**Product brief: solenoid-operated pneumatic spool valve with explosion-proof coils**

**Who needs it**
- Plant builders who run quarter-turn air actuators in areas with explosive gas.
- On loss of current the actuator must stay where it was last sent.

**Goals**
- Two electrical signals, one for each direction.
- One stock item serves double-acting and spring-return actuators, and the fitter changes it over on site. With spring-return actuators, the spring chamber must refill with used clean air, not outside air.
- The speed of each direction can be set down to a stop. The adjuster can't leave the valve under pressure.
- Each direction also works by hand without current, with under 40 N, and can be left on.
- It can't be fitted upside down.

**Must fit**
- Actuator face to VDI/VDE 3845: M5 threads on 24 x 32 mm, ports 24 mm apart, O-rings 16.3 x 1.78 mm.
- G1/4 supply; 6 to 8 mm cable; outside earth wire up to 4 mm².

**Targets**
- Filtered air, 2 to 10 bar. It must shift at 2 bar after standing.
- Passage from supply to either outlet: at least the area of a 5 mm bore.
- 24 V DC, down to 21.6 V; at most 6 W a coil; continuous duty.
- At most 260 mm long and 110 mm high with cable entries, standing at most 45 mm off the actuator.
- At most 1.0 kg.

**Environment**
- Outdoors, -20 to +50 °C, IP66 with cables fitted.
- The wiring enclosure must hold an inside explosion of 10 bar. Where the fitter opens it for wiring, the joint is at least 6 mm long, with at most 0.1 mm diametral gap.

**Business**
- 2,000 valves a year.
- Factory cost at most 90 euros, so tooling must earn its place.

**Design reasoning**

**What 2 bar and 10 bar each decide**

Low pressure sets the moving force: the valve must shift at 2 bar after its seals have stuck. High pressure sets the pilot seats, screws and seals. Distances below are in millimetres.

**Decisions**

1. **Air moves the spool; the coils only steer air.** The spool needs an estimated 31 N to break away. A 4 W coil gives an estimated 2.5 N over a 0.6 lift when hot at 21.6 V. Even at the 6 W limit, a coil pulling the spool directly falls far short, and the spool has to travel 5. So each coil opens a small pilot valve. There is no return spring: seal friction holds the pressure-balanced spool when current fails.

2. **The coils lie in line with the spool.** Side by side on top, two 29.8 wide coils would fill the 60 long body, where the supply and both exhausts need room. In line, the valve is 259 long over the cable glands, within 260.

3. **The bore is 10 and the stroke 5.** Five ring galleries serve supply, outlets and exhausts. The spool's neck is 6.4, which leaves π/4 × (10² − 6.4²) = 46 mm² around it. The tightest opening is where an outlet drilling meets its gallery, about 23 mm², against 19.6 mm² for a 5 bore. The seals are 2.15 deep and the room over their lands in a gallery is 1.74, so air can't blow them out.

4. **Separate pistons push the spool.** Air on the spool's own 10 end gives only 15.7 N at 2 bar. An 18 piston gives π/4 × 18² × 0.2 = 51 N and still leaves walls of 3 in a 24 wide end cover, or 1.6 beside its seal. At 10 bar it pushes with 254 N. The pilot air's joint adds up to 22 N, so each of the cover's two M4 screws carries at most about 150 N.

5. **The pilot seat is small enough for a weak spring.** The orifice is 0.8 and its sealing edge 1.1 across, so 10 bar lifts with 0.95 N at most. The plunger's spring holds it with 1.6 N. A 1.5 edge would feel 1.77 N and leak. When the plunger lifts, its rear seal shuts a vent after 0.2, then yields on its own spring for the other 0.4. The vent leaves through the fixed core and a filter in the coil nut.

6. **The hand override lifts the same plunger.** A button's cone slides behind the plunger's flange, and a cylinder above the cone then holds it 0.45 up: past the vent's closing, short of the core. Pressing further changes nothing. Turned while pressed, the button stays under a locking plate. At 10 bar the push is 11.5 N of spring plus 13.9 N of air on the 4.2 stem bore, about 25 N before friction.

7. **Exhaust needles set the speed.** Each closes a 4 seat. The head of an M3 screw overlaps the needle, so it can't be screwed out; it has 2.8 of travel.

8. **A movable plug makes one valve serve both actuators.** Two body versions would double the stock. Instead, a plate between valve and actuator holds a duct from a "rebreather" hole to the left outlet's pocket. For double-acting use the plug shuts the rebreather. For spring return it shuts the left outlet, and spent air from the right one refills the spring chamber. The plug's head stands 6.8 out. The pockets it belongs in are 7 deep, but upside down it meets a 5.5 pocket or plain metal, so the valve can't seat.

9. **Resin closes the coil; a long spigot closes the wiring box.** The winding is moulded in thermoset resin. A one-time 130 °C cut-out goes into a well beside it afterwards, away from moulding heat. Potting seals the box's floor. The lid's spigot gives a joint of 8.6 − 1.2 − 0.5 = 6.9. At 10 bar the lid sees π/4 × 33² × 1 = 855 N, or 214 N on each of four M3 screws. The cable is sealed by 20 of rubber, the trade's usual length for thin cable, under a brass screw. Squeezed from its 8 bore onto a 6 cable, the bush shortens by 3.5 to 16.5, and the screw has 4.5 of travel for it. A bush of 6 would end at 4.9, and a polyamide screw is no sure stop behind it at 10 bar.

10. **Body, covers and plate are aluminium bar.** Their blanks weigh 0.41 kg. Even with a third of that machined away, brass would add almost 0.6 kg to an estimated 0.9 kg, well past the limit. A cast body would still need its bore, threads and drillings machined, so at 2,000 a year and 90 euros its die doesn't pay. Bar asks for straight drillings, closed with pressed balls. One cover design serves both ends.

**Making**

- Body, covers, plate: sawn, machined, anodised. The spool bore is finished last.
- Spool: turned in one chucking, so that lands and grooves run true; hard anodised.
- Pilot seats, overrides, needles, gland screws: turned brass. Pistons and plug: turned acetal, with no parting line across a seal groove.
- Guide tubes: non-magnetic 304. Cores and plungers: magnetic 430.
- Yokes, earth clamps, locking plates: cut from sheet; yokes and clamps are then bent.
- Bobbins, nuts: injection moulded, with draft.
- Springs: coiled stainless wire. Plunger seals: cut from rubber sheet. Gland bushes: pressed in a mould.
- Boxes and lids: die-cast, because 4,000 of each a year carry the dies; the flame joint is machined and kept free of paint.
- Bought: O-rings, spool and lip seals, screws, balls, pins, pillars, cut-outs, terminals, filters, mufflers, silencers.

**Assembly**

1. Press balls and pilot seats in; leak-test.
2. Seal, grease and insert the spool.
3. Fill each cover with spring, override, locking plate, silencer, piston and seals; screw it on.
4. Set each core to a gauge against its own plunger and weld it to the guide tube. Add spring and plunger; screw the guide into the cover.
5. Pin and wind the bobbin, add the yoke, mould the coil. Add cut-out, box, potting, terminals, gland, lid and earth clamp.
6. Slide on the coils; tighten the nuts.
7. Fit the needles, the mufflers and the needles' retaining screws, then the dust cap.
8. Set the plug, fit the plate and bolt the valve to it.

**Check against the brief**

- Shifts at 2 bar: to be tested; 51 N against an estimated 31 N.
- Passage: met by area, 23 mm² either way; flow to be measured.
- Stays put without current: by seal friction; to be tested under vibration.
- Voltage and power: 24²/143 Ω = 4.0 W, about 4.8 W at -20 °C, met. Pull at 21.6 V and continuous heating: to be tested.
- Size: met; 259 long, 97 high with screw heads, 40 off the actuator.
- Mass: estimated 0.9 kg, to be weighed.
- Override: latches; about 25 N plus friction, to be tested.
- Speed setting: met for double-acting actuators. Missed for spring return: the spring's stroke can be slowed, but on the air stroke the spring chamber empties past the throttles. Before release for spring return, the air to the actuator needs a captive throttle of its own that lets spent air back freely. It has yet to be worked out how its needle and one-way seal fit into the 10 thick plate, between the right outlet's pocket and its port, and still leave the passage of a 5 bore. The model doesn't have it.
- Captive needles, changeover, upside-down guard: met by geometry. Refill with used air: the duct is drawn; to be tested.
- Actuator face, supply, cable and earth: met; M5 screws 32 apart, coding screw 24 aside, port O-rings of 16.3 x 1.78 set 24 apart, G1/4, a bush for 6 to 8 cable, and 2.6 of room beside the earth screw for a solid 4 mm² wire, 2.3 thick.
- Flame joint: length met, 6.9 against 6. With an H7 bore and an h8 spigot the gap is at most 0.04 + 0.021 + 0.033 = 0.094, against 0.1, but these fits aren't in the model yet and must be set on box and lid.
- 10 bar explosion, IP66, temperature range: to be tested.
- Cost: not costed; to be worked out against the 90 euros before release. Bar stock, one cover for both ends, one valve for both actuators and bought seals serve it.

**Trade-offs still open**

- The spool seals are squeezed only 7%, below the usual 8 to 15% for sliding O-rings, to keep friction down at 2 bar. Leakage must be measured, also at -20 °C, before release; if it is too high, the seals need a taller crown and the friction a new estimate.
- The override's lift has little to spare: 0.45 − 0.2 = 0.25 beyond the vent's closing, before play, tilt and tolerances. Hence the close tolerances on seat and plunger. Whether they are close enough has yet to be added up; if the sum uses up the 0.25, these sizes must be held closer.

The cable's seal is the part of the enclosure I trust least before the explosion test. If it gives way, flame reaches the gas outside. That is why it gets a brass screw and 20 of rubber, though they leave only 1 of the 260 allowed.

design.py (build123d, millimetres) builds the pieces and their assembly, and ends with product, the parts list, where each made piece names the folder of its shop programs. Its other words: bodies: what moves as one, the first standing still; joins: how the copies of a body hold; joints: a tree, each at 0 in the pose drawn; after: joints that move first; holds_by: the pair that keeps a setting, or hand, or load; stops: copies that meet at the end of a range; followers: pushed along until they touch; springs: their two ends; order: each copy with the way it comes from, and how far; show: about six seconds of the product at work; stands: false if it is held, hung or bolted down; mounted: what a wall, door or bench holds; comes_out: pulls right out; part_of: the larger machine; yearly: how many are made in a year; spec: the ratings, loads, sizes and flows of such a product; turn: leaves its place by turning; tolerances: datums, sizes and fits that matter, by piece. Part 1 of 2:

FILE: design.py
"""Double-solenoid 5/2 - 3/2 NAMUR spool valve with explosion-proof coils, 2 to 10 bar, 24 V DC."""
from math import cos, radians, sin, tan

from build123d import *


# Heights count from the spool's axis; +x of each end's pieces points away from the body.
AXIS_Z = 28.8
DRILL_POINT, CONE = 140, 30  # degrees; CONE is the slope of points and of a hexagon's chamfer
LEAD_IN = 0.3  # chamfer that a seal or a sliding piece passes
ROOT_R = 0.4  # inside corners of mouldings
BALL_GRIP = 0.1  # a plugged drilling is so much smaller than its ball
DRAFT, CAST_DRAFT, CORE_DRAFT = 0.6, 1, 2  # on mouldings, castings and their cores

# Threads: major diameter, pitch
M3, M4, M5 = (3, 0.5), (4, 0.7), (5, 0.8)
G14, G18 = (13.16, 1.337), (9.73, 0.907)  # G1/4 and G1/8, ISO 228
NEEDLE_THREAD, SILENCER_THREAD, GLAND_THREAD = (6, 0.75), (5, 0.5), (16, 1.5)
GUIDE_THREAD, CORE_THREAD = (12, 0.5), (8, 0.75)
CLEAR = {M3: 3.4, M4: 4.5, M5: 5.5}

# O-rings: bore, cord
NEEDLE_RING, OVERRIDE_RING, COVER_RING, PILOT_RING = (3.15, 1.8), (2, 1.25), (19, 1), (3.5, 1)
GUIDE_RING, NUT_RING, BOX_RING, LID_RING = (12, 1.5), (16, 1.5), (22, 1.5), (30, 1.5)
PORT_RING, WELL_RING, PLUG_RING = (16.3, 1.78), (11, 1), (4.2, 1)
POCKET_RING = COIL_RING = (20.35, 1.78)

# Body
BODY_L, BODY_W, BODY_R = 60, 24, 1
BODY_TOP, BODY_BOTTOM = 27, -20
END_X, FACE_Y = BODY_L / 2, BODY_W / 2
NAMUR_X, NAMUR_Z = 24, 32  # VDI/VDE 3845: M5 on 24 x 32, ports 24 apart
MOUNTS = [(-NAMUR_X / 2, NAMUR_Z / 2), (NAMUR_X / 2, -NAMUR_Z / 2)]
RECESS_W, RECESS_DEPTH = 10, 5.5
EXHAUST_X, EXHAUST_Y = 20.5, 3.5
MARKS = [(-24.7, 9.8), (-7, 9.8), (16.3, 9.8)]  # fields for the port numbers
MARK_D, MARK_DEPTH = 3.4, 0.5
THROTTLE_X, THROTTLE_Z, THROTTLE_D = 19.5, 10.5, 6.3
RETAINER_X, RETAINER_Z, RETAINER_SINK = 24.3, 8.3, 5.7  # the screw that keeps a needle in
TAPPING_Z, SMALL_BALL = -7, 2  # a cross drilling into the pilot air, closed by a ball
BORE, STROKE = 10, 5
GALLERY_D, GALLERY_W, RAMP_L, RAMP_H = 13.4, 4.4, 1, 0.55
PORT_FLOOR = 6.1  # ports end in their galleries, clear of the bore
OUTLET_X, OUTLET_D = 10, 6
REBREATHER, REBREATHER_DEPTH = (15.3, 14.5), 4  # x, z of the plug's seat for 5/2
LINK, LINK_DEPTH = (15.9, 15), 11  # from that seat into the right exhaust, behind its throttle
SUPPLY_D, SUPPLY_DEPTH, EXHAUST_DEPTH = 7, 11, 6.5
THROTTLE_PLAIN, THROTTLE_TAPPED, THROAT_D, THROAT_Y = 7, 15.6, 4, 5
RISER_Y, RISER_BALL, SPILL_X, SPILL_Y = 7.9, 4, 18.6, 2.8  # drillings to and from a throttle
PILOT_Z, PILOT_D, PILOT_DEPTH, PILOT_BALL = -14.1, 2.5, 29.6, 3
PILOT_SLANT = 9.5  # the pilot drillings rise from the end faces, over the lower mounting hole
COVER_SCREWS = [(7.5, 14.7), (-6, -14.7)]  # y, z; uneven, so that a cover fits one way up
COVER_TAPPED, RETAINER_TAPPED = 6.6, 8.5

# Spool and pistons
SPOOL_D, NECK_D, SPOOL_END = 9.92, 6.4, 28
GROOVE_D, GROOVE_W, COLLAR, SEAL_PITCH, END_SEAL_X = 6, 1.6, 0.9, 3, 25.8
SEAL_W, SEAL_FOOT, SEAL_CROWN, SEAL_BITE = 1.5, 1, 0.4, 0.15  # a seal is deeper than the room between land and gallery, so it can't blow out
HEAD_SEALS = [OUTLET_X - SEAL_PITCH / 2, OUTLET_X + SEAL_PITCH / 2]
SEAL_XS = sorted(s * x for s in (-1, 1) for x in (*HEAD_SEALS, END_SEAL_X))
PISTON_BORE, PISTON_DEPTH = 18, 16  # 51 N at 2 bar, against about 31 N of breakaway friction
PISTON_D, PISTON_NOSE_D, PISTON_FLANGE, PISTON_RIM = 17.8, 7, 2, 1.25
BUMP_D, BUMP_H = 5.5, 0.5  # the piston's stop, which lets air behind it
CUP_ID, CUP_W, CUP_GROOVE = 12, 2.55, 3
PISTON_L = END_X + PISTON_DEPTH - SPOOL_END - STROKE / 2
CUP_Z = PISTON_L - BUMP_H - PISTON_RIM - CUP_GROOVE

# End cover, from its inner face
COVER_L, COVER_H, COVER_R = 30, 39, 2
COVER_TOP = COVER_H / 2
SILENCER_X, OVERRIDE_X, BUTTON_BORE, LOCK_SCREW_Y = 5.4, 22.4, 7, -6.4
POCKET_W, POCKET_END, POCKET_R, POCKET_FLOOR = 6.4, -9.6, 1.1, 15.5
SILENCER_TAPPED, LOCK_TAPPED, GUIDE_TAPPED = 5, 5.8, 6
AIRWAY_D, FEED_X, TRANSFER_Y = SMALL_BALL - BALL_GRIP, 17.9, 3.8
CHAMBER_X, SEAT_BORE, SEAT_DEPTH = 21.5, 3, 2.6
GUIDE_RING_D, GUIDE_RING_DEPTH = 15.4, 1.2
HEAD_BORE, HEAD_SEAT_X = 7.4, 24.5  # counterbores of the cover's screws
SPRING_FLOOR, STEM_BORE, STEM_FLOOR = 9.8, 4.2, 3.5

# Override button and its locking plate
BUTTON_D, BUTTON_TOP = 6.9, 21
SLOT_W, SLOT_L, SLOT_DEPTH = 1, 5.5, 0.8
PUSH, LATCH = 1.4, 1.25  # travel, and travel when latched
FREE_TURN, FULL_TURN, TURN_PLAY = 35, 90, 8  # clockwise: to the latch, to the stop, and the play at each stop
LOCK_T, LOCK_PLAY = 1, 0.25
WAIST_D, WAIST = 4.6, (POCKET_FLOOR + LATCH, POCKET_FLOOR + LOCK_T + PUSH)
FLANGE_Z, STEM_D, STEM_GROOVE_D, STEM_GROOVE = 14.7, 4.12, 2, (7.7, 9.4)
TIP_Z, TIP_D, LIFTER_D, LIFTER_TOP = 3.9, 0.6, 2.5, 6.3  # the lifter holds the plunger 0.45 up, however far it is pushed
CONE_TOP = TIP_Z + (LIFTER_D - TIP_D) / 2 / tan(radians(CONE))
STEM_FOOT = LIFTER_TOP + (STEM_D - LIFTER_D) / 2
OVERRIDE_SPRING = dict(wire=0.6, outer=6, active_coils=2.5, free_length=7.5, fitted_length=FLANGE_Z - SPRING_FLOOR)  # 7.5 N

# Throttle needle, from its slotted face
NEEDLE_Y, NEEDLE_HEAD_D = -10.5, 6.2
NEEDLE_TURNS, RETAINER_TURNS = (10, 50), (0, -10)
NEEDLE_GROOVE_D, NEEDLE_GROOVE = 3.2, (1.6, 3.9)
NEEDLE_SHOULDER, NEEDLE_NOSE_D, NEEDLE_TIP_D = 11.5, 4.5, 1.6
NEEDLE_IN, NEEDLE_OUT = 2, 0.8  # travel to the seat, and to the retaining screw

# Solenoid operator, from the cover's outer face
ORIFICE_D, SEAT_LAND = 0.8, 0.15  # 10 bar puts 0.95 N at most on either seat; the spring gives 1.6 N, the hot coil 2.5 N at 21.6 V
LIFT, OVERTRAVEL, BITE = 0.6, 0.4, 0.1  # the plunger's travel, what of it is left when the vent shuts, and the seat's print in its seal
SEAT_H, SEAT_NOSE_D, SEAT_SHANK, SEAT_PRESS = 2.3, 2, 2.4, 0.03
SEAT_FLANGE_D, SEAT_FLANGE = 4, 0.6
GUIDE_AF, GUIDE_FLANGE, GUIDE_NOSE = 17, 3, 5.2
GUIDE_RELIEF_D, GUIDE_RELIEF = 11.2, 1.2
TUBE_D, TUBE_BORE, TUBE_END, WELD_V = 8.9, 7.2, 21, 0.3  # the V keeps the weld under the surface
SPRING_BORE, SPRING_SEAT = 9, -0.5
PLUNGER_D, PLUNGER_L, PLUNGER_FLANGE_D, PLUNGER_FLANGE = 7.1, 22.4, 9, 0.8
PAD_D, PAD_T, LIP_D, LIP_T = 3.7, 1.5, 2.8, 0.5  # a lip at each end of the plunger keeps a seal in, and sets its face
PAD_ROOM_D, SUPPLY_ROOM, VENT_ROOM = 4.1, 1.45, 2.2  # the supply seal is only nipped, so that its face stays flat; the vent seal is sprung
FLUTE_W, FLUTE_DEPTH, FLUTE_START, BLEED_D, BLEED_Z = 2, 0.9, 1.3, 1, 17
VENT_SPRING = dict(wire=0.25, outer=2.5, active_coils=8, free_length=7, fitted_length=5.5)
VENT_PAD_Z = PLUNGER_L - LIP_T - PAD_T
VENT_SPRING_Z = VENT_PAD_Z - VENT_SPRING["fitted_length"]
PLUNGER_Z = CHAMBER_X + SEAT_H - BITE - LIP_T - COVER_L
CORE_Z = PLUNGER_Z + PLUNGER_L + LIFT
NOZZLE_Z, NOZZLE_ROOT_D = CORE_Z - LIP_T - OVERTRAVEL, 1.6
CORE_END, CORE_SPIGOT_D, CORE_BORE, VENT_L = 36.2, 7.22, 3, 3
SPIGOT_END = TUBE_END + 0.3  # the core has no stop in the tube: it is pressed in to a gauge against its own plunger, then welded
CORE_SHOULDER = SPIGOT_END + (TUBE_D - CORE_SPIGOT_D) / 2
CORE_RELIEF_D, CORE_RELIEF = 6.9, (29, 30.4)
PLUNGER_SPRING = dict(wire=0.6, outer=8.7, active_coils=4, free_length=8.5, fitted_length=SPRING_SEAT - PLUNGER_Z - PLUNGER_FLANGE)

# Coil, from its middle on the axis
COIL_L, COIL_W, COIL_R, COIL_END_R = 30, 29.8, 4, 1.5
COIL_BOTTOM, COIL_STEP, COIL_TOP = -14.7, 19.8, 37.3
COIL_NECK_W, COIL_NECK_R = 29.3, 1
COIL_BORE, COIL_RECESS_D = 9.1, 20.4  # in the recess the yoke bears on the guide's hexagon
COIL_RING_D, COIL_RING_DEPTH = 24.4, 0.35  # the O-ring between coil and cover
PILLAR_AF, PILLAR_L, PILLAR_STUD, PILLAR_TAPPED = 5, 8, 8, 6  # M3 spacer pillars carry the box on the yoke
PILLARS = [(4.3, 5.6), (4.3, -5.6)]
YOKE_T, YOKE_R, YOKE_W, YOKE_CORNER = 2, 2, 22, 1
YOKE_IN, YOKE_OUT, YOKE_TOP, YOKE_FOOT = -13, 11.7, COIL_TOP - PILLAR_L, -9
WINDOW_X, WINDOW_L, WINDOW_W = -2.6, 8.4, 9  # in the yoke, for the pins and the cut-out
COIL_X = END_X + COVER_L + GUIDE_FLANGE - YOKE_IN
BOBBIN_D, BOBBIN_WALL, BOBBIN_RIM, WINDING_D = 25, 1.2, 1, 24.4
BOBBIN_L = YOKE_OUT - YOKE_IN - 2 * YOKE_T
POST_W, POST_T, POST_TOP, POST_DEPTH = 8, 2.9, 16.5, 3.5  # the pins' post on the bobbin's thick flange
THICK_ROOT, THICK_RIM, WIRE_SLOT, WRAP_D = 3.4, 3.25, 0.8, 1.8  # that flange, its slot for the start wire, and a wire's wrap
LEAD_X, LEAD_PITCH, LEAD_D, LEAD_GRIP = -5, 2.5, 1.3, 0.01  # the pins hold by their knurl
CRANK_Z, CRANK_R, LEAD_TOP, FUSE_PIN_TOP = 21, 1.5, 51.3, 40.8
FUSE_X, FUSE_Z, FUSE_SIZE, FUSE_WIRE, FUSE_JOINTS = -1.4, 13.4, (2.3, 5.2, 4.1), 0.5, (41.8, 39.8)
FUSE_WELL, FUSE_WELL_R = (3.5, 6.5), 0.8  # the cut-out goes in after moulding, down this well to the winding
FACE_GROOVE_W, FACE_GROOVE_DEPTH = 2, 1.15  # for the O-rings under box and nut

# Earth terminal and coil nut
LUG_W, LUG_END, EARTH_Z = 8, -23.6, -19.6
CLAMP_T, CLAMP_R, CLAMP_WING, CLAMP_H, CLAMP_HOLE = 1.2, 0.6, 4, 8.4, 4.3
TONGUE_L, TONGUE_ANGLE, LOCK_WASHER_T = 4.9, 20, 0.9
NUT_D, NUT_H, NUT_FLANGE, NUT_TURNS = 20, 9.5, 1.9, (-12, -22)
GRIPS, GRIP_R, GRIP_AT = 12, 5, 14.3  # the nut's finger grips
NUT_VENT_D, NUT_VENT_Z = 1.5, 6.5
NUT_DEPTH, NUT_HOLLOW, INSERT_D, INSERT_L = 7.7, (13, 15.6), 10.4, 5.2
VENT_RIB, FILTER_D, FILTER_T, FILTER_GRIP = 4, 7.1, 2.2, 0.1  # the vent runs in a rib, from behind a porous disc

# Terminal box and lid, from the box's underside
BOX_W, BOX_H, BOX_R, BOX_FOOT_R = 36, 26.5, 2, 0.8
BOSS_D, BOSS_END, BOSS_Z, BOSS_R = 22, 45.5, 11.5, 1
LID_T, LID_R, LID_PITCH = 3.2, 1.2, 28
LID_SCREWS = [(x * LID_PITCH / 2, y * LID_PITCH / 2) for x in (1, -1) for y in (1, -1)]
FLOOR_T, CAVITY_D, CAVITY_R, POTTING_H = 3, 29.2, 1, 6.5
FLOOR_HOLE_X, FLOOR_HOLE_D = -3.8, 8.6
SPOT_D, SPOT_Z, TOOTHED_T = 6.5, 2.2, 0.4  # bare spot faces and toothed washers bond the box to the yoke
BLOCK_SCREWS, LEDGE_W, LEDGE_H, BLOCK_FLANGE = [(LEAD_X, 8.6), (LEAD_X, -8.6)], 6, 9, 4  # the terminal block's fixing
BLOCK_TAPPED, TERMINAL_WASHERS = 4.8, 1.5  # the washers lie under the inner earth screw's head
LIGHTENING_D, LIGHTENING_H = 3.8, 12
FLAME_D, FLAME_DEPTH = 30, 9
LID_RING_D, LID_RING_DEPTH, LID_TAPPED = 33.7, 1.2, 6  # the lid's face squeezes the O-ring
SPIGOT_D, SPIGOT_L, SPIGOT_LEAD, SPIGOT_BORE = 29.96, 8.6, 0.5, 25

# Cable gland, M16 x 1.5 for cable of 6 to 8
GLAND_AF, GLAND_HEAD, GLAND_BORE = 17, 4, 10
GLAND_GAP, GLAND_TURN = 4, -22  # the gap is the travel that closes the bush on a cable of 6
GLAND_L, GLAND_RELIEF, GLAND_TAPPED, GLAND_FLOOR = 11.5, 2.4, 12, 17.5
CABLE_D, CABLE_HOLE = 8, 9
BUSH_D, BUSH_L, WASHER_D, WASHER_T = 14.4, 20, 14, 1

# Intermediate plate: the actuator's pattern has one pair of holes on the valve's middle
PLATE_L, PLATE_H, PLATE_T = 70, 40, 10
BACK_Y = FACE_Y + PLATE_T
RELIEF_X, RELIEF_DEPTH = END_X - 1, 0.8  # the plate's ends clear the covers, so that it seats on the body alone
PLATE_SCREWS, PLATE_RECESS_W = [(0, NAMUR_Z / 2), (0, -NAMUR_Z / 2)], 9.5
WELL_DEPTH, SHALLOW_WELL = 7, 5.5  # the plug doesn't fit the shallow one, so the valve can't go on upside down
# x, z, diameter, depth and ring of the air pockets at the left outlet, the right outlet and the rebreather
WELLS = [(-14.5, 0, 20, WELL_DEPTH, POCKET_RING), (7.8, 0, 11, SHALLOW_WELL, WELL_RING), (15.5, 12.9, 11, WELL_DEPTH, WELL_RING)]
DUCT_Y, DUCT_Z, DUCT_L = 16.7, 8.4, 45.5  # from the rebreather's pocket to the left one, closed by a ball
PORT_XS, PORT_D, PORT_DEPTH = (-NAMUR_X, 3.5), 8, 7
STUD_AT, STUD_D, STUD_DEPTH = (-NAMUR_X, -NAMUR_Z / 2), 5.3, 4
PLUG_D, PLUG_HEAD, PLUG_NOSE_D, PLUG_NOSE = 6.8, WELL_DEPTH - 0.2, 5.9, 3.7
PLUG_GROOVE_D, PLUG_GROOVE, PLUG_WAIST_D, PLUG_WAIST = 4.4, (-2.6, -1.2), 4.8, (2, 5)

UP, DOWN, BACK, FRONT, RIGHT, LEFT = (0, 0, 1), (0, 0, -1), (0, 1, 0), (0, -1, 0), (1, 0, 0), (-1, 0, 0)
ON_BASE = (Align.CENTER, Align.CENTER, Align.MIN)


def core_d(thread):
    """The tap drill of a thread."""
    return round((thread[0] - thread[1]) * 20) / 20


def drilled_for(thread, depth):
    """The depth of the tap drill under a blind thread."""
    return depth + 1.6 * thread[1]


def ring_seat(ring):
    """The recess of an O-ring between two faces, which grips it a little."""
    return round(ring[0] + 2 * ring[1] - 0.2, 1)


def ring_depth(ring):
    """The depth of that recess: a quarter of the cord is squeezed."""
    return round(15 * ring[1]) / 20


def turned(outline, plane=Plane.XY, mode=Mode.ADD):
    """Revolves (radius, height) points about the plane's normal."""
    with BuildSketch(Plane(plane.origin, plane.x_dir, -plane.y_dir)) as section:
        with BuildLine():
            Polyline(outline, close=True)
        make_face()
    revolve(section.sketch, Axis(plane.origin, plane.z_dir), mode=mode)


def hole(at, way, d, depth, flat=False, sink=0):
    """A drilled hole, with the drill's point or a flat floor, and a 90 degree countersink."""
    point = 0 if flat else d / 2 / tan(radians(DRILL_POINT / 2))
    mouth = [(sink / 2, 0), (d / 2, (sink - d) / 2)] if sink else [(d / 2, 0)]
    turned([(0, 0), *mouth, (d / 2, depth), (0, depth + point)], Plane(at, z_dir=way), Mode.SUBTRACT)


def tapped(at, way, thread, depth, flat=False, sink=0):
    hole(at, way, core_d(thread), drilled_for(thread, depth), flat)
    hole(at, way, thread[0], depth, True, sink)


def cast_core(at, way, d, depth, draft=CORE_DRAFT, corner=0):
    """The tapered hole that a core pin leaves, with a radius at its floor."""
    with BuildPart(Plane(at, z_dir=way)) as pin:
        Cone(d / 2, d / 2 - depth * tan(radians(draft)), depth, align=ON_BASE)
        if corner:
            fillet(pin.edges().filter_by(GeomType.CIRCLE).sort_by(SortBy.RADIUS)[0], corner)
    add(pin.part, mode=Mode.SUBTRACT)


def groove(d, low, high, outside, beyond=None):
    """The (radius, height) points of a groove; beyond is the diameter after it, if that differs."""
    return [(outside / 2, low), (d / 2, low), (d / 2, high), ((beyond or outside) / 2, high)]


def face_groove(face, ring):
    """The groove of an O-ring in a moulded face."""
    r = (ring[0] + ring[1] - FACE_GROOVE_W) / 2
    turned([(r, 0), (r, -FACE_GROOVE_DEPTH), (r + FACE_GROOVE_W, -FACE_GROOVE_DEPTH), (r + FACE_GROOVE_W, 0)], face, Mode.SUBTRACT)


def screw_recesses(face, places, width, depth):
    """Recesses for screw heads, open to the nearer edge."""
    with BuildSketch(face) as slots:
        with Locations([(x, z + (width if z > 0 else -width)) for x, z in places]):
            SlotCenterToCenter(2 * width, width, rotation=90)
    extrude(slots.sketch, -depth, mode=Mode.SUBTRACT)


def pilot_drilling(side):
    """Where a pilot drilling enters an end face, and the way it runs."""
    return (side * END_X, 0, PILOT_Z), (-side * cos(radians(PILOT_SLANT)), 0, sin(radians(PILOT_SLANT)))


def make_body_bar():
    with BuildPart() as bar:
        with BuildSketch(Plane.YZ), Locations((0, (BODY_TOP + BODY_BOTTOM) / 2)):
            RectangleRounded(BODY_W, BODY_TOP - BODY_BOTTOM, BODY_R)
        extrude(amount=END_X, both=True)
    return bar.part

def make_body():
    with BuildPart() as body:
        add(make_body_bar())
        # Spool bore; ramps lead the seals in and over the galleries
        r = BORE / 2
        wall = [(0, -END_X), (r + RAMP_H, -END_X), (r, RAMP_L - END_X)]
        for x in (-THROTTLE_X, -OUTLET_X, 0, OUTLET_X, THROTTLE_X):
            low, high = x - GALLERY_W / 2, x + GALLERY_W / 2
            wall += [(r, low - RAMP_L), *groove(GALLERY_D, low, high, BORE + 2 * RAMP_H), (r, high + RAMP_L)]
        turned([*wall, (r, END_X - RAMP_L), (r + RAMP_H, END_X), (0, END_X)], Plane.YZ, Mode.SUBTRACT)
        # Port 1, and the pilot air that is taken from it
        tapped((0, 0, BODY_TOP), DOWN, G14, SUPPLY_DEPTH, flat=True)
        hole((0, 0, BODY_TOP), DOWN, SUPPLY_D, BODY_TOP - PORT_FLOOR, flat=True)
        hole((0, 0, BODY_BOTTOM), UP, PILOT_BALL - BALL_GRIP, -BODY_BOTTOM - PORT_FLOOR)
        for at, way in map(pilot_drilling, (1, -1)):
            hole(Vector(at) - Vector(way), way, PILOT_D, PILOT_DEPTH + 1)
        hole((0, -FACE_Y, TAPPING_Z), BACK, AIRWAY_D, FACE_Y)
        # Outlets 2 and 4
        for x in (OUTLET_X, -OUTLET_X):
            hole((x, FACE_Y, 0), FRONT, OUTLET_D, FACE_Y - PORT_FLOOR, True, OUTLET_D + 2 * LEAD_IN)
        # For 3/2 the right outlet works, and its spent air refills the spring chamber from here
        hole((REBREATHER[0], FACE_Y, REBREATHER[1]), FRONT, OUTLET_D, REBREATHER_DEPTH, True, OUTLET_D + 2 * LEAD_IN)
        hole((LINK[0], FACE_Y, LINK[1]), FRONT, THROAT_D, LINK_DEPTH, flat=True)
        for side in (1, -1):
            # Exhaust: up the riser, through the needle's seat, up into port 3 or 5
            x = side * THROTTLE_X
            mouth = (x, -FACE_Y, THROTTLE_Z)
            hole((x, RISER_Y, BODY_BOTTOM), UP, RISER_BALL - BALL_GRIP, THROTTLE_Z - BODY_BOTTOM + 1)
            hole(mouth, BACK, THROAT_D, FACE_Y + RISER_Y + 1)
            hole(mouth, BACK, core_d(NEEDLE_THREAD), FACE_Y + THROAT_Y, flat=True)
            hole(mouth, BACK, NEEDLE_THREAD[0], THROTTLE_TAPPED, flat=True)
            hole(mouth, BACK, THROTTLE_D, THROTTLE_PLAIN, flat=True, sink=THROTTLE_D + 2 * LEAD_IN)  # chamfer for the O-ring
            hole((side * SPILL_X, SPILL_Y, BODY_TOP), DOWN, THROAT_D, BODY_TOP - THROTTLE_Z)
            tapped((side * EXHAUST_X, EXHAUST_Y, BODY_TOP), DOWN, G18, EXHAUST_DEPTH, flat=True)
            tapped((side * RETAINER_X, -FACE_Y, RETAINER_Z), BACK, M3, RETAINER_TAPPED, sink=RETAINER_SINK)
            for y, z in COVER_SCREWS:
                tapped((side * END_X, side * y, z), (-side, 0, 0), M4, COVER_TAPPED)
        screw_recesses(Plane.XZ.offset(FACE_Y), MOUNTS, RECESS_W, RECESS_DEPTH)
        for x, z in MOUNTS:
            hole((x, -FACE_Y, z), BACK, CLEAR[M5], BODY_W)
        for x, y in MARKS:
            hole((x, y, BODY_TOP), DOWN, MARK_D, MARK_DEPTH, flat=True)
    return body.part


def spool_lands():
    """From and to of the four lands along the spool."""
    edge = GROOVE_W / 2 + COLLAR
    right = [(HEAD_SEALS[0] - edge, HEAD_SEALS[1] + edge), (END_SEAL_X - edge, SPOOL_END)]
    return [(-b, -a) for a, b in reversed(right)] + right


def make_spool():
    with BuildPart() as spool:
        Cylinder(NECK_D / 2, 2 * SPOOL_END)
        for low, high in spool_lands():
            with Locations((0, 0, low)):
                Cylinder(SPOOL_D / 2, high - low, align=ON_BASE)
        rims = spool.edges().filter_by(GeomType.CIRCLE).sort_by(Axis.Z)
        chamfer([rims[0], rims[-1]], LEAD_IN)
        for x in SEAL_XS:
            turned(groove(GROOVE_D, x - GROOVE_W / 2, x + GROOVE_W / 2, BORE), mode=Mode.SUBTRACT)
    return spool.part


def make_piston():
    front, back = CUP_Z - PISTON_FLANGE, PISTON_L - BUMP_H
    with BuildPart() as piston:
        turned([(0, 0), (PISTON_NOSE_D / 2, 0), (PISTON_NOSE_D / 2, front), (PISTON_D / 2, front),
                *groove(CUP_ID, CUP_Z, CUP_Z + CUP_GROOVE, PISTON_D),
                (PISTON_D / 2, back), (BUMP_D / 2, back), (BUMP_D / 2, PISTON_L), (0, PISTON_L)])
    return piston.part


def make_cover():
    with BuildPart() as cover:
        with BuildSketch(Plane.YZ):
            RectangleRounded(BODY_W, COVER_H, COVER_R)
        extrude(amount=COVER_L)
        # Inner face: a closed recess for each seal, piston bore, pilot air up to the seat
        for z, ring in ((0, COVER_RING), (PILOT_Z, PILOT_RING)):
            hole((0, 0, z), RIGHT, ring_seat(ring), ring_depth(ring), flat=True)
        floor = ring_depth(COVER_RING)
        hole((floor, 0, 0), RIGHT, PISTON_BORE, PISTON_DEPTH - floor, True, PISTON_BORE + 2 * LEAD_IN)
        hole((0, 0, PILOT_Z), RIGHT, AIRWAY_D, FEED_X + 0.5)
        hole((FEED_X, 0, -COVER_TOP), UP, AIRWAY_D, COVER_TOP + 0.5)
        # Outer face: plunger chamber, seat, and the way on to the piston
        outer = (COVER_L, 0, 0)
        hole(outer, LEFT, core_d(GUIDE_THREAD), COVER_L - CHAMBER_X, flat=True)
        hole(outer, LEFT, GUIDE_THREAD[0], GUIDE_TAPPED, flat=True)
        hole(outer, LEFT, GUIDE_RING_D, GUIDE_RING_DEPTH, flat=True)
        hole((CHAMBER_X, 0, 0), LEFT, SEAT_BORE - 0.1, SEAT_DEPTH + 0.6)
        hole((CHAMBER_X, 0, 0), LEFT, SEAT_BORE, SEAT_DEPTH, flat=True)
        hole((CHAMBER_X, TRANSFER_Y, 0), LEFT, AIRWAY_D, CHAMBER_X - PISTON_DEPTH)
        for y, z in COVER_SCREWS:
            hole((COVER_L, y, z), LEFT, CLEAR[M4], COVER_L)
            hole((COVER_L, y, z), LEFT, HEAD_BORE, COVER_L - HEAD_SEAT_X, flat=True)
        # Top: breather, override and the pocket of its locking plate
        tapped((SILENCER_X, 0, COVER_TOP), DOWN, SILENCER_THREAD, SILENCER_TAPPED)
        hole((SILENCER_X, 0, COVER_TOP), DOWN, AIRWAY_D, COVER_TOP)
        hole((OVERRIDE_X, 0, COVER_TOP), DOWN, BUTTON_BORE, COVER_TOP - SPRING_FLOOR, flat=True)
        hole((OVERRIDE_X, 0, SPRING_FLOOR), DOWN, STEM_BORE, SPRING_FLOOR - STEM_FLOOR, sink=STEM_BORE + 2 * LEAD_IN)
        with BuildSketch(Plane.XY.offset(POCKET_FLOOR)), Locations((OVERRIDE_X, POCKET_END / 2)):
            RectangleRounded(POCKET_W, -POCKET_END, POCKET_R)
        extrude(amount=COVER_TOP - POCKET_FLOOR, mode=Mode.SUBTRACT)
        tapped((OVERRIDE_X, LOCK_SCREW_Y, POCKET_FLOOR), DOWN, M3, LOCK_TAPPED)
    return cover.part


def waist_outline(turn):
    """What stays of the button's section where the locking plate lets it turn so far: two flats and the arc between them."""
    r, angle = WAIST_D / 2, radians(turn)
    corner = Vector(r * tan(angle / 2), -r)
    end = corner + Vector(cos(angle), sin(angle)) * BUTTON_D
    with BuildSketch() as outline:
        Polygon((-BUTTON_D, -r), corner, end, (end.X, BUTTON_D), (-BUTTON_D, BUTTON_D), align=None)
        fillet(outline.vertices().sort_by_distance(corner)[0], r)
    return outline.sketch


def make_override():
    """Its cone lifts the plunger. Pushed and turned, its collar stays under the locking plate, on which the waist's flats stop."""
    r = BUTTON_D / 2
    with BuildPart() as button:
        turned([(0, TIP_Z), (TIP_D / 2, TIP_Z), (LIFTER_D / 2, CONE_TOP), (LIFTER_D / 2, LIFTER_TOP), (STEM_D / 2, STEM_FOOT),
                *groove(STEM_GROOVE_D, *STEM_GROOVE, STEM_D), (STEM_D / 2, FLANGE_Z), (r, FLANGE_Z),
                (r, BUTTON_TOP - LEAD_IN), (r - LEAD_IN, BUTTON_TOP), (0, BUTTON_TOP)])
        for turn, low in ((FREE_TURN, POCKET_FLOOR), (FULL_TURN, WAIST[0])):
            with BuildSketch(Plane.XY.offset(low)):
                Circle(r + 1)
                add(waist_outline(turn), mode=Mode.SUBTRACT)
            extrude(amount=WAIST[1] - low, mode=Mode.SUBTRACT)
        with BuildSketch(Plane.XY.offset(BUTTON_TOP)):
            SlotOverall(SLOT_L, SLOT_W, rotation=90)
        extrude(amount=-SLOT_DEPTH, mode=Mode.SUBTRACT)
    return button.part


def make_locking_plate():
    back, nose = POCKET_END + LOCK_PLAY - LOCK_SCREW_Y, -WAIST_D / 2 - LOCK_PLAY - LOCK_SCREW_Y
    with BuildPart() as plate:
        with BuildSketch():
            with Locations((0, (back + nose) / 2)):
                RectangleRounded(POCKET_W - 2 * LOCK_PLAY, nose - back, POCKET_R)
            Circle(CLEAR[M3] / 2, mode=Mode.SUBTRACT)
        extrude(amount=LOCK_T)
    return plate.part


def needle_cone():
    """Where the needle's cone starts and ends, from its slotted face."""
    shut = THROAT_Y - NEEDLE_Y - NEEDLE_IN
    return [shut + (THROAT_D - d) / 2 / tan(radians(CONE)) for d in (NEEDLE_NOSE_D, NEEDLE_TIP_D)]


def make_needle():
    r, (root, tip) = NEEDLE_THREAD[0] / 2, needle_cone()
    with BuildPart() as needle:
        turned([(0, 0), (NEEDLE_HEAD_D / 2, 0), *groove(NEEDLE_GROOVE_D, *NEEDLE_GROOVE, NEEDLE_HEAD_D, 2 * r),
                (r, NEEDLE_SHOULDER - 0.5), (r - 0.5, NEEDLE_SHOULDER), (NEEDLE_NOSE_D / 2, NEEDLE_SHOULDER),
                (NEEDLE_NOSE_D / 2, root), (NEEDLE_TIP_D / 2, tip), (0, tip)])
        Box(3 * r, SLOT_W, SLOT_DEPTH, align=ON_BASE, mode=Mode.SUBTRACT)
    return needle.part


def make_pilot_seat():
    r = (SEAT_BORE + SEAT_PRESS) / 2
    with BuildPart() as seat:
        turned([(ORIFICE_D / 2, -SEAT_SHANK), (r - 0.2, -SEAT_SHANK), (r, 0.4 - SEAT_SHANK), (r, 0), (SEAT_FLANGE_D / 2, 0),
                (SEAT_FLANGE_D / 2, SEAT_FLANGE), (SEAT_NOSE_D / 2, SEAT_FLANGE), (ORIFICE_D / 2 + SEAT_LAND, SEAT_H), (ORIFICE_D / 2, SEAT_H)])
    return seat.part


def make_guide_tube():
    r = GUIDE_THREAD[0] / 2
    with BuildPart() as guide:
        with BuildSketch():
            RegularPolygon(GUIDE_AF / 2, 6, major_radius=False)
        extrude(amount=GUIDE_FLANGE)
        turned([(0, -GUIDE_NOSE), (r - 0.4, -GUIDE_NOSE), (r, 0.4 - GUIDE_NOSE), (r, -GUIDE_RELIEF), (GUIDE_RELIEF_D / 2, -GUIDE_RELIEF),
                (GUIDE_RELIEF_D / 2, GUIDE_FLANGE), (TUBE_D / 2, GUIDE_FLANGE),
                (TUBE_D / 2, TUBE_END - WELD_V), (TUBE_D / 2 - WELD_V, TUBE_END), (0, TUBE_END)])
        hole((0, 0, -GUIDE_NOSE), UP, SPRING_BORE, GUIDE_NOSE + SPRING_SEAT, flat=True)
        hole((0, 0, SPRING_SEAT), UP, TUBE_BORE, TUBE_END - SPRING_SEAT, sink=TUBE_BORE + 2 * LEAD_IN)
    return guide.part


def make_core():
    r, spigot = CORE_THREAD[0] / 2, CORE_SPIGOT_D / 2
    with BuildPart() as core:
        turned([(0, NOZZLE_Z), (ORIFICE_D / 2 + SEAT_LAND, NOZZLE_Z), (NOZZLE_ROOT_D / 2, CORE_Z),
                (spigot - LEAD_IN, CORE_Z), (spigot, CORE_Z + LEAD_IN), (spigot, SPIGOT_END), (TUBE_D / 2, CORE_SHOULDER),
                *groove(CORE_RELIEF_D, *CORE_RELIEF, TUBE_D, 2 * r), (r, CORE_END - 0.5), (r - 0.5, CORE_END), (0, CORE_END)])
        hole((0, 0, CORE_END), DOWN, CORE_BORE, CORE_END - CORE_Z - VENT_L)
        hole((0, 0, CORE_END), DOWN, ORIFICE_D, CORE_END)
    return core.part


def make_plunger():
    r = PLUNGER_D / 2
    with BuildPart() as plunger:
        turned([(0, 0), (PLUNGER_FLANGE_D / 2, 0), (PLUNGER_FLANGE_D / 2, PLUNGER_FLANGE), (r, PLUNGER_FLANGE),
                (r, PLUNGER_L - LEAD_IN), (r - LEAD_IN, PLUNGER_L), (0, PLUNGER_L)])
        hole((0, 0, 0), UP, LIP_D, LIP_T, flat=True)
        hole((0, 0, LIP_T), UP, PAD_ROOM_D, SUPPLY_ROOM, flat=True)
        hole((0, 0, PLUNGER_L), DOWN, LIP_D, PLUNGER_L - VENT_SPRING_Z, flat=True)
        hole((0, 0, PLUNGER_L - LIP_T), DOWN, PAD_ROOM_D, VENT_ROOM, flat=True)
        hole((0, -r, BLEED_Z), BACK, BLEED_D, r)  # no air is trapped behind the vent seal
        with BuildSketch(Plane.XZ.offset(r - FLUTE_DEPTH)):  # the vent's way past the plunger
            with Locations((0, FLUTE_START + PLUNGER_L / 2)):
                SlotOverall(PLUNGER_L, FLUTE_W, rotation=90)
        extrude(amount=r, mode=Mode.SUBTRACT)
    return plunger.part


def make_plunger_seal():
    with BuildPart() as pad:
        Cylinder(PAD_D / 2, PAD_T, align=ON_BASE)
    return pad.part


def make_sleeve(bore, outside, length):
    with BuildPart() as sleeve:
        Cylinder(outside / 2, length, align=ON_BASE)
        Hole(bore / 2)
    return sleeve.part


def make_spring(sizes):
    return make_sleeve(sizes["outer"] - 2 * sizes["wire"], sizes["outer"], sizes["fitted_length"])


def make_plunger_spring():
    return make_spring(PLUNGER_SPRING)


def make_override_spring():
    return make_spring(OVERRIDE_SPRING)


def make_vent_spring():
    return make_spring(VENT_SPRING)


def make_bobbin():
    """The post on its thick flange holds three pins; the start wire comes up in a slot, clear of the later layers."""
    r, barrel, rim = COIL_BORE / 2, COIL_BORE / 2 + BOBBIN_WALL, BOBBIN_D / 2
    with BuildPart() as bobbin:
        turned([(r + BOBBIN_L * tan(radians(DRAFT)), 0), (rim, 0), (rim, THICK_RIM), (barrel, THICK_ROOT), (barrel, BOBBIN_L - BOBBIN_WALL),
                (rim, BOBBIN_L - BOBBIN_RIM), (rim, BOBBIN_L), (r, BOBBIN_L)])
        fillet(bobbin.edges().filter_by(GeomType.CIRCLE).group_by(SortBy.RADIUS)[2], ROOT_R)
        with BuildSketch(), Locations((0, POST_TOP)):
            Trapezoid(POST_W + 0.5, POST_TOP - barrel, 90 - CAST_DRAFT, align=(Align.CENTER, Align.MAX))
        extrude(amount=POST_T)
        with Locations((0, barrel + 2 * ROOT_R, POST_T)):
            Box(WIRE_SLOT, rim, BOBBIN_RIM, align=(Align.CENTER, Align.MIN, Align.MIN), mode=Mode.SUBTRACT)
        for y in (LEAD_PITCH, 0, -LEAD_PITCH):
            hole((y, POST_TOP, POST_T / 2), FRONT, LEAD_D - LEAD_GRIP, POST_DEPTH, flat=True)
    return bobbin.part


BOBBIN_AT = Plane.YZ.offset(YOKE_IN + YOKE_T).location
PLUS_AT, MINUS_AT = Pos(0, LEAD_PITCH, 0), Pos(0, -LEAD_PITCH, 0)  # the short fuse pin stands between them


def make_winding():
    """Starts on the fuse pin and ends on the minus pin."""
    # The turns are drawn as one ring, and each end as a strip and a wrap
    with BuildPart() as winding:
        add(make_sleeve(COIL_BORE + BOBBIN_WALL, WINDING_D, BOBBIN_L))
        for y in (0, -LEAD_PITCH):
            with Locations((y, POST_TOP + WIRE_SLOT, POST_T / 2)):
                Box(WIRE_SLOT, POST_TOP - COIL_BORE, POST_T * 0.75, align=(Align.CENTER, Align.MAX, Align.MIN))
            turned([(0, 0), (WRAP_D / 2, 0), (WRAP_D / 2, WIRE_SLOT), (0, WIRE_SLOT)], Plane((y, POST_TOP, POST_T / 2), z_dir=BACK))
            hole((y, POST_TOP - POST_DEPTH, POST_T / 2), BACK, LEAD_D, POST_TOP)
        add(make_bobbin(), mode=Mode.SUBTRACT)
    return winding.part

def make_yoke():
    """Carries the flux round the winding; its outer leg ends in the earth lug."""
    with BuildPart() as yoke:
        with BuildSketch(Plane.XZ) as arch:
            Polygon((YOKE_IN, LUG_END), (YOKE_OUT, LUG_END), (YOKE_OUT, YOKE_TOP), (YOKE_IN, YOKE_TOP), align=None)
            fillet(arch.vertices().group_by(Axis.Y)[-1], YOKE_R + YOKE_T)
            with Locations(((YOKE_IN + YOKE_OUT) / 2, YOKE_TOP - YOKE_T)):
                RectangleRounded(BOBBIN_L, 2 * YOKE_TOP - LUG_END, YOKE_R, align=(Align.CENTER, Align.MAX), mode=Mode.SUBTRACT)
        extrude(amount=YOKE_W / 2, both=True)
        with BuildSketch(Plane.YZ.offset(YOKE_IN)):
            with Locations((0, YOKE_FOOT)):
                Rectangle(YOKE_W, YOKE_W, align=(Align.CENTER, Align.MAX))
        extrude(amount=YOKE_OUT - YOKE_IN, mode=Mode.SUBTRACT)
        with BuildSketch(Plane.YZ.offset(YOKE_OUT)):
            with Locations((0, LUG_END)):
                Rectangle(LUG_W, YOKE_FOOT - LUG_END, align=(Align.CENTER, Align.MIN))
        extrude(amount=-YOKE_T)
        fillet([e for e in yoke.edges().filter_by(Axis.X) if e.center().Z < YOKE_FOOT + 0.1], YOKE_CORNER)
        hole((YOKE_IN, 0, 0), RIGHT, COIL_BORE, COIL_L)
        hole((YOKE_OUT, 0, EARTH_Z), LEFT, M4[0], YOKE_T)
        for x, y in PILLARS:
            hole((x, y, YOKE_TOP), DOWN, M3[0], YOKE_T)
        with BuildSketch(Plane.XY.offset(YOKE_TOP)), Locations((WINDOW_X, 0)):
            RectangleRounded(WINDOW_L, WINDOW_W, YOKE_CORNER)
        extrude(amount=-YOKE_T, mode=Mode.SUBTRACT)
    return yoke.part


def bent_wire(points, d, radius):
    """A round wire through points, which starts upward."""
    with BuildLine() as path:
        FilletPolyline(points, radius=radius)
    with BuildSketch(Plane(points[0])) as section:
        Circle(d / 2)
    sweep(section.sketch, path.wire())


def make_lead(top=LEAD_TOP):
    """Pressed into the bobbin's post, and cranked once the bobbin is wound."""
    # The knurl on its foot is left out
    x = YOKE_IN + YOKE_T + POST_T / 2
    with BuildPart() as lead:
        bent_wire([(x, 0, POST_TOP - POST_DEPTH), (x, 0, CRANK_Z), (LEAD_X, 0, CRANK_Z), (LEAD_X, 0, top)], LEAD_D, CRANK_R)
    return lead.part


def coil_pins():
    return [PLUS_AT * make_lead(), MINUS_AT * make_lead(), make_lead(FUSE_PIN_TOP)]


def make_cut_out():
    """Lies at the winding; its leads are wrapped round the plus pin and the fuse pin, and soldered 25 from its case."""
    with BuildPart() as fuse:
        with Locations((FUSE_X, 0, FUSE_Z)):
            Box(*FUSE_SIZE, align=ON_BASE)
        for pin, z in zip((LEAD_PITCH, 0), FUSE_JOINTS):
            y = pin - LEAD_PITCH / 2
            bent_wire([(FUSE_X, y, FUSE_Z + 1), (FUSE_X, y, z), (LEAD_X, pin, z)], FUSE_WIRE, 2 * FUSE_WIRE)
            with Locations((LEAD_X, pin, z)):
                Cylinder(LEAD_D / 2 + FUSE_WIRE, 2 * FUSE_WIRE)
            hole((LEAD_X, pin, COIL_TOP), UP, LEAD_D, LEAD_TOP)
    return fuse.part


def fuse_well(top):
    """The well for the cut-out, down from the coil's top at this height."""
    with BuildPart() as well:
        with BuildSketch(Plane.XY.offset(top)), Locations((FUSE_X, 0)):
            RectangleRounded(*FUSE_WELL, FUSE_WELL_R)
        extrude(amount=FUSE_Z - COIL_TOP, taper=DRAFT)
    return well.part


def coil_inserts():
    """The pillars fill the yoke's threads, and the mould shuts on their tops."""
    return [make_yoke(), BOBBIN_AT * make_bobbin(), BOBBIN_AT * make_winding(),
            *[Pos(x, y, YOKE_TOP) * make_pillar(tapped=False) for x, y in PILLARS], *coil_pins()]


def make_coil_shape():
    """The coil as its mould forms it, inserts and all."""
    lean = tan(radians(DRAFT))
    foot, top = COIL_W / 2 - lean * (COIL_STEP - COIL_BOTTOM), COIL_NECK_W / 2 - lean * (COIL_TOP - COIL_STEP)
    with BuildPart() as neck:
        with BuildSketch(Plane.YZ):
            Polygon((-COIL_NECK_W / 2, COIL_STEP), (COIL_NECK_W / 2, COIL_STEP), (top, COIL_TOP), (-top, COIL_TOP), align=None)
        extrude(amount=COIL_L / 2, both=True)
        fillet([e for e in neck.edges() if COIL_STEP + 1 < e.center().Z < COIL_TOP - 1], COIL_NECK_R)
    with BuildPart() as coil:
        with BuildSketch(Plane.YZ) as section:
            Polygon((-foot, COIL_BOTTOM), (foot, COIL_BOTTOM), (COIL_W / 2, COIL_STEP), (-COIL_W / 2, COIL_STEP), align=None)
            fillet(section.vertices().group_by(Axis.Y)[0], COIL_R)
        extrude(amount=COIL_L / 2, both=True)
        fillet(coil.faces().sort_by(Axis.X)[-1].edges().sort_by(Axis.Z)[:-1], COIL_END_R)
        add(neck.part)
        # Under the box: a seal groove, and the well
        face_groove(Plane.XY.offset(COIL_TOP), BOX_RING)
        add(fuse_well(COIL_TOP), mode=Mode.SUBTRACT)
        # Along the guide: a seal's seat, the recess for the hexagon, the bore, and the groove under the nut
        hole((-COIL_L / 2, 0, 0), RIGHT, COIL_RING_D, COIL_RING_DEPTH, flat=True)
        hole((-COIL_L / 2, 0, 0), RIGHT, COIL_RECESS_D, COIL_L / 2 + YOKE_IN, flat=True)
        hole((-COIL_L / 2, 0, 0), RIGHT, COIL_BORE, COIL_L)
        face_groove(Plane.YZ.offset(COIL_L / 2), NUT_RING)
        hole((YOKE_IN + YOKE_T, 0, 0), RIGHT, COIL_BORE + BOBBIN_WALL, BOBBIN_L, flat=True)
    return coil.part


def make_coil_moulding():
    with BuildPart() as moulding:
        add(make_coil_shape())
        for insert in coil_inserts():
            add(insert, mode=Mode.SUBTRACT)
    return moulding.part


def make_earth_clamp():
    """A saddle that traps the earth wire on the lug; z is the screw's axis, the tongue points to -y."""
    foot, outer, bend = LUG_END - EARTH_Z, CLAMP_R + CLAMP_T, radians(TONGUE_ANGLE)
    with BuildPart() as clamp:
        with BuildSketch(Plane.XZ.offset(-foot)) as saddle:
            with Locations((0, CLAMP_T)):
                Rectangle(LUG_W + 2 * outer, CLAMP_WING, align=(Align.CENTER, Align.MAX))
            fillet(saddle.vertices().group_by(Axis.Y)[-1], outer)
            RectangleRounded(LUG_W + 2 * CLAMP_R, 2 * CLAMP_WING, CLAMP_R, align=(Align.CENTER, Align.MAX), mode=Mode.SUBTRACT)
        extrude(amount=-CLAMP_H)
        with BuildSketch(Plane.XZ.offset(-foot)):
            Rectangle(LUG_W, CLAMP_T, align=(Align.CENTER, Align.MIN))
        revolve(axis=Axis((0, foot, CLAMP_T + CLAMP_R), LEFT), revolution_arc=TONGUE_ANGLE)
        extrude(clamp.faces().filter_by(Plane(z_dir=(0, -cos(bend), sin(bend)), origin=(0, 0, 0)))[0], TONGUE_L)
        hole((0, 0, 0), UP, CLAMP_HOLE, CLAMP_T)
    return clamp.part


def make_nut_insert():
    # Its knurl is left out
    return make_sleeve(CORE_THREAD[0], INSERT_D, INSERT_L)


def make_nut_blank():
    """The coil nut as its mould forms it, insert and all."""
    with BuildPart() as nut:
        with BuildSketch():
            Circle(NUT_D / 2)
        extrude(amount=NUT_H, taper=DRAFT)
        with PolarLocations(GRIP_AT, GRIPS), Locations((0, 0, NUT_FLANGE)):
            Cone(GRIP_R, GRIP_R + NUT_H * tan(radians(DRAFT)), NUT_H, align=ON_BASE, mode=Mode.SUBTRACT)
        with BuildSketch():
            Circle(NUT_HOLLOW[1] / 2)
            Circle(NUT_HOLLOW[0] / 2, mode=Mode.SUBTRACT)
            Rectangle(NUT_D, VENT_RIB, align=(Align.MIN, Align.CENTER), mode=Mode.SUBTRACT)
        extrude(amount=NUT_DEPTH, taper=DRAFT, mode=Mode.SUBTRACT)
        fillet(nut.edges().filter_by_position(Axis.Z, NUT_DEPTH - 0.1, NUT_DEPTH + 0.1), ROOT_R)
        hole((0, 0, 0), UP, CORE_THREAD[0], INSERT_L, flat=True)
        hole((0, 0, 0), UP, FILTER_D - FILTER_GRIP, NUT_DEPTH, flat=True)
    return nut.part


def make_coil_nut():
    with BuildPart() as nut:
        add(make_nut_blank())
        add(make_nut_insert(), mode=Mode.SUBTRACT)
        hole((NUT_D / 2, 0, NUT_VENT_Z), LEFT, NUT_VENT_D, NUT_D / 2)  # the pilot air leaves here
    return nut.part


def box_room(stock=0):
    """The cored room for the terminals, less two ledges for the terminal block."""
    with BuildPart() as room:
        with BuildSketch(Plane.XY.offset(BOX_H + stock)):
            Circle(CAVITY_D / 2)
        extrude(amount=FLOOR_T - BOX_H - stock, taper=CORE_DRAFT)
        for x, y in BLOCK_SCREWS:
            with BuildSketch(Plane.XY.offset(FLOOR_T)):
                SlotCenterPoint((2 * x, 2 * y), (x, y), LEDGE_W + 0.6)
            extrude(amount=LEDGE_H - FLOOR_T, taper=3, mode=Mode.SUBTRACT)
        fillet([e for e in room.edges() if e.center().Z < LEDGE_H - 1 and abs((e @ 0.5).Y) > 1 or abs(e.center().Z - FLOOR_T) < 0.01], CAVITY_R)
    return room.part


def make_box_casting(stock=0):
    """The terminal box as cast, with stock on its rim."""
    lean = tan(radians(CAST_DRAFT))
    wall = BOX_W / 2 - (BOX_H - BOSS_Z) * lean
    with BuildPart() as boss:
        turned([(0, wall - 2), (BOSS_D / 2 + BOSS_R, wall - 2), (BOSS_D / 2 + BOSS_R, wall - 0.2), (BOSS_D / 2, wall + BOSS_R),
                (BOSS_D / 2 - lean * (BOSS_END - wall), BOSS_END), (0, BOSS_END)], Plane.YZ.shift_origin((0, 0, BOSS_Z)))
        rings = boss.edges().filter_by(GeomType.CIRCLE).sort_by(Axis.X)
        fillet(rings[-2:], BOSS_R)
        split(bisect_by=Plane.XY)
    with BuildPart() as box:
        with BuildSketch(Plane.XY.offset(BOX_H + stock)):
            RectangleRounded(BOX_W, BOX_W, BOX_R)
        extrude(amount=-BOX_H - stock, taper=CAST_DRAFT)
        fillet(box.edges().group_by(Axis.Z)[0], BOX_FOOT_R)
        add(boss.part)
        # Cored: the room for the terminals, the pins' hole, the corners and the gland's bore
        add(box_room(stock), mode=Mode.SUBTRACT)
        cast_core((FLOOR_HOLE_X, 0, 0), UP, FLOOR_HOLE_D, FLOOR_T + CAVITY_R)
        for x, y in LID_SCREWS:
            cast_core((x, y, 0), UP, LIGHTENING_D, LIGHTENING_H, corner=CAVITY_R)
        cast_core((BOSS_END, 0, BOSS_Z), LEFT, core_d(GLAND_THREAD) - 0.6, BOSS_END - GLAND_FLOOR - 0.4, corner=CAVITY_R)
    return box.part


def make_terminal_box():
    with BuildPart() as box:
        add(make_box_casting())
        # Flame path, seal seat and screw holes
        hole((0, 0, BOX_H), DOWN, FLAME_D, FLAME_DEPTH, flat=True)
        hole((0, 0, BOX_H), DOWN, LID_RING_D, LID_RING_DEPTH, flat=True)
        for x, y in LID_SCREWS:
            tapped((x, y, BOX_H), DOWN, M3, LID_TAPPED)
        for x, y in PILLARS:
            hole((x, y, FLOOR_T), DOWN, CLEAR[M3], FLOOR_T)
            hole((x, y, FLOOR_T), DOWN, SPOT_D, FLOOR_T - SPOT_Z, flat=True)
        for x, y in BLOCK_SCREWS:
            tapped((x, y, LEDGE_H), DOWN, M3, BLOCK_TAPPED)
        # M16 x 1.5 cable entry for 6 to 8 mm cable
        mouth = (BOSS_END, 0, BOSS_Z)
        hole(mouth, LEFT, core_d(GLAND_THREAD), BOSS_END - GLAND_FLOOR, flat=True)
        hole(mouth, LEFT, GLAND_THREAD[0], GLAND_TAPPED, flat=True)
        hole(mouth, LEFT, CABLE_HOLE, BOSS_END - CABLE_HOLE)
    return box.part


def make_potting(box_screw):
    """Cold-cured resin in the well and on the box's floor: it makes the pins' way flame-tight, and locks the box's fixings."""
    with BuildPart() as potting:
        Cylinder(CAVITY_D / 2, POTTING_H, align=ON_BASE)
        add(make_box_casting(), mode=Mode.SUBTRACT)
        add(fuse_well(0))
        with Locations((0, 0, -COIL_TOP)):
            add([make_cut_out(), *coil_pins()], mode=Mode.SUBTRACT)
        for (x, y), fixing in zip(PILLARS, (make_pillar(tapped=False), box_screw)):
            with Locations((x, y, SPOT_Z + TOOTHED_T)):
                Cylinder(SPOT_D / 2, FLOOR_T - SPOT_Z - TOOTHED_T, align=ON_BASE)
                add(fixing, mode=Mode.SUBTRACT)
    return potting.part


def make_lid_casting(stock=0):
    """The lid as cast, with stock under its flange and round its spigot."""
    with BuildPart() as lid:
        with BuildSketch(Plane.XY.offset(-stock)):
            RectangleRounded(BOX_W, BOX_W, BOX_R)
        extrude(amount=LID_T + stock, taper=CAST_DRAFT)
        fillet(lid.edges().group_by(Axis.Z)[-1], LID_R)
        with BuildSketch(Plane.XY.offset(-stock)):
            Circle(SPIGOT_D / 2 + stock)
        extrude(amount=-SPIGOT_L, taper=CORE_DRAFT if stock else 0)
        if stock:
            fillet(lid.edges().filter_by_position(Axis.Z, -stock - 0.01, 0).filter_by(GeomType.CIRCLE).sort_by(SortBy.RADIUS)[-1], stock)
        cast_core((0, 0, -SPIGOT_L - stock), UP, SPIGOT_BORE, SPIGOT_L + stock, corner=CAVITY_R)
        for x, y in LID_SCREWS:
            cast_core((x, y, LID_T), DOWN, CLEAR[M3] + 0.2, LID_T + stock)
    return lid.part


def make_lid():
    with BuildPart() as lid:
        add(make_lid_casting())
        chamfer(lid.edges().group_by(Axis.Z)[0].sort_by(SortBy.RADIUS)[-1], SPIGOT_LEAD)
    return lid.part


def make_gland_screw():
    """Turned from hexagon bar; z = 0 is the back of the head."""
    r, bore, face = GLAND_THREAD[0] / 2, GLAND_BORE / 2, 0.475 * GLAND_AF
    with BuildPart() as screw:
        with BuildSketch():
            RegularPolygon(GLAND_AF / 2, 6, major_radius=False)
        extrude(amount=GLAND_HEAD)
        drop = (GLAND_AF - face) * tan(radians(CONE))
        turned([(face, GLAND_HEAD), (GLAND_AF, GLAND_HEAD), (GLAND_AF, GLAND_HEAD - drop)], mode=Mode.SUBTRACT)
        turned([(0, -GLAND_L), (r - 1, -GLAND_L), (r, 1 - GLAND_L), (r, -GLAND_RELIEF), (r - 1, -GLAND_RELIEF), (r - 1, 0), (0, 0)])
        turned([(0, GLAND_HEAD), (bore + 0.5, GLAND_HEAD), (bore, GLAND_HEAD - 0.5), (bore, -GLAND_L), (0, -GLAND_L)], mode=Mode.SUBTRACT)
    return screw.part


def make_gland_bush():
    return make_sleeve(CABLE_D, BUSH_D, BUSH_L)
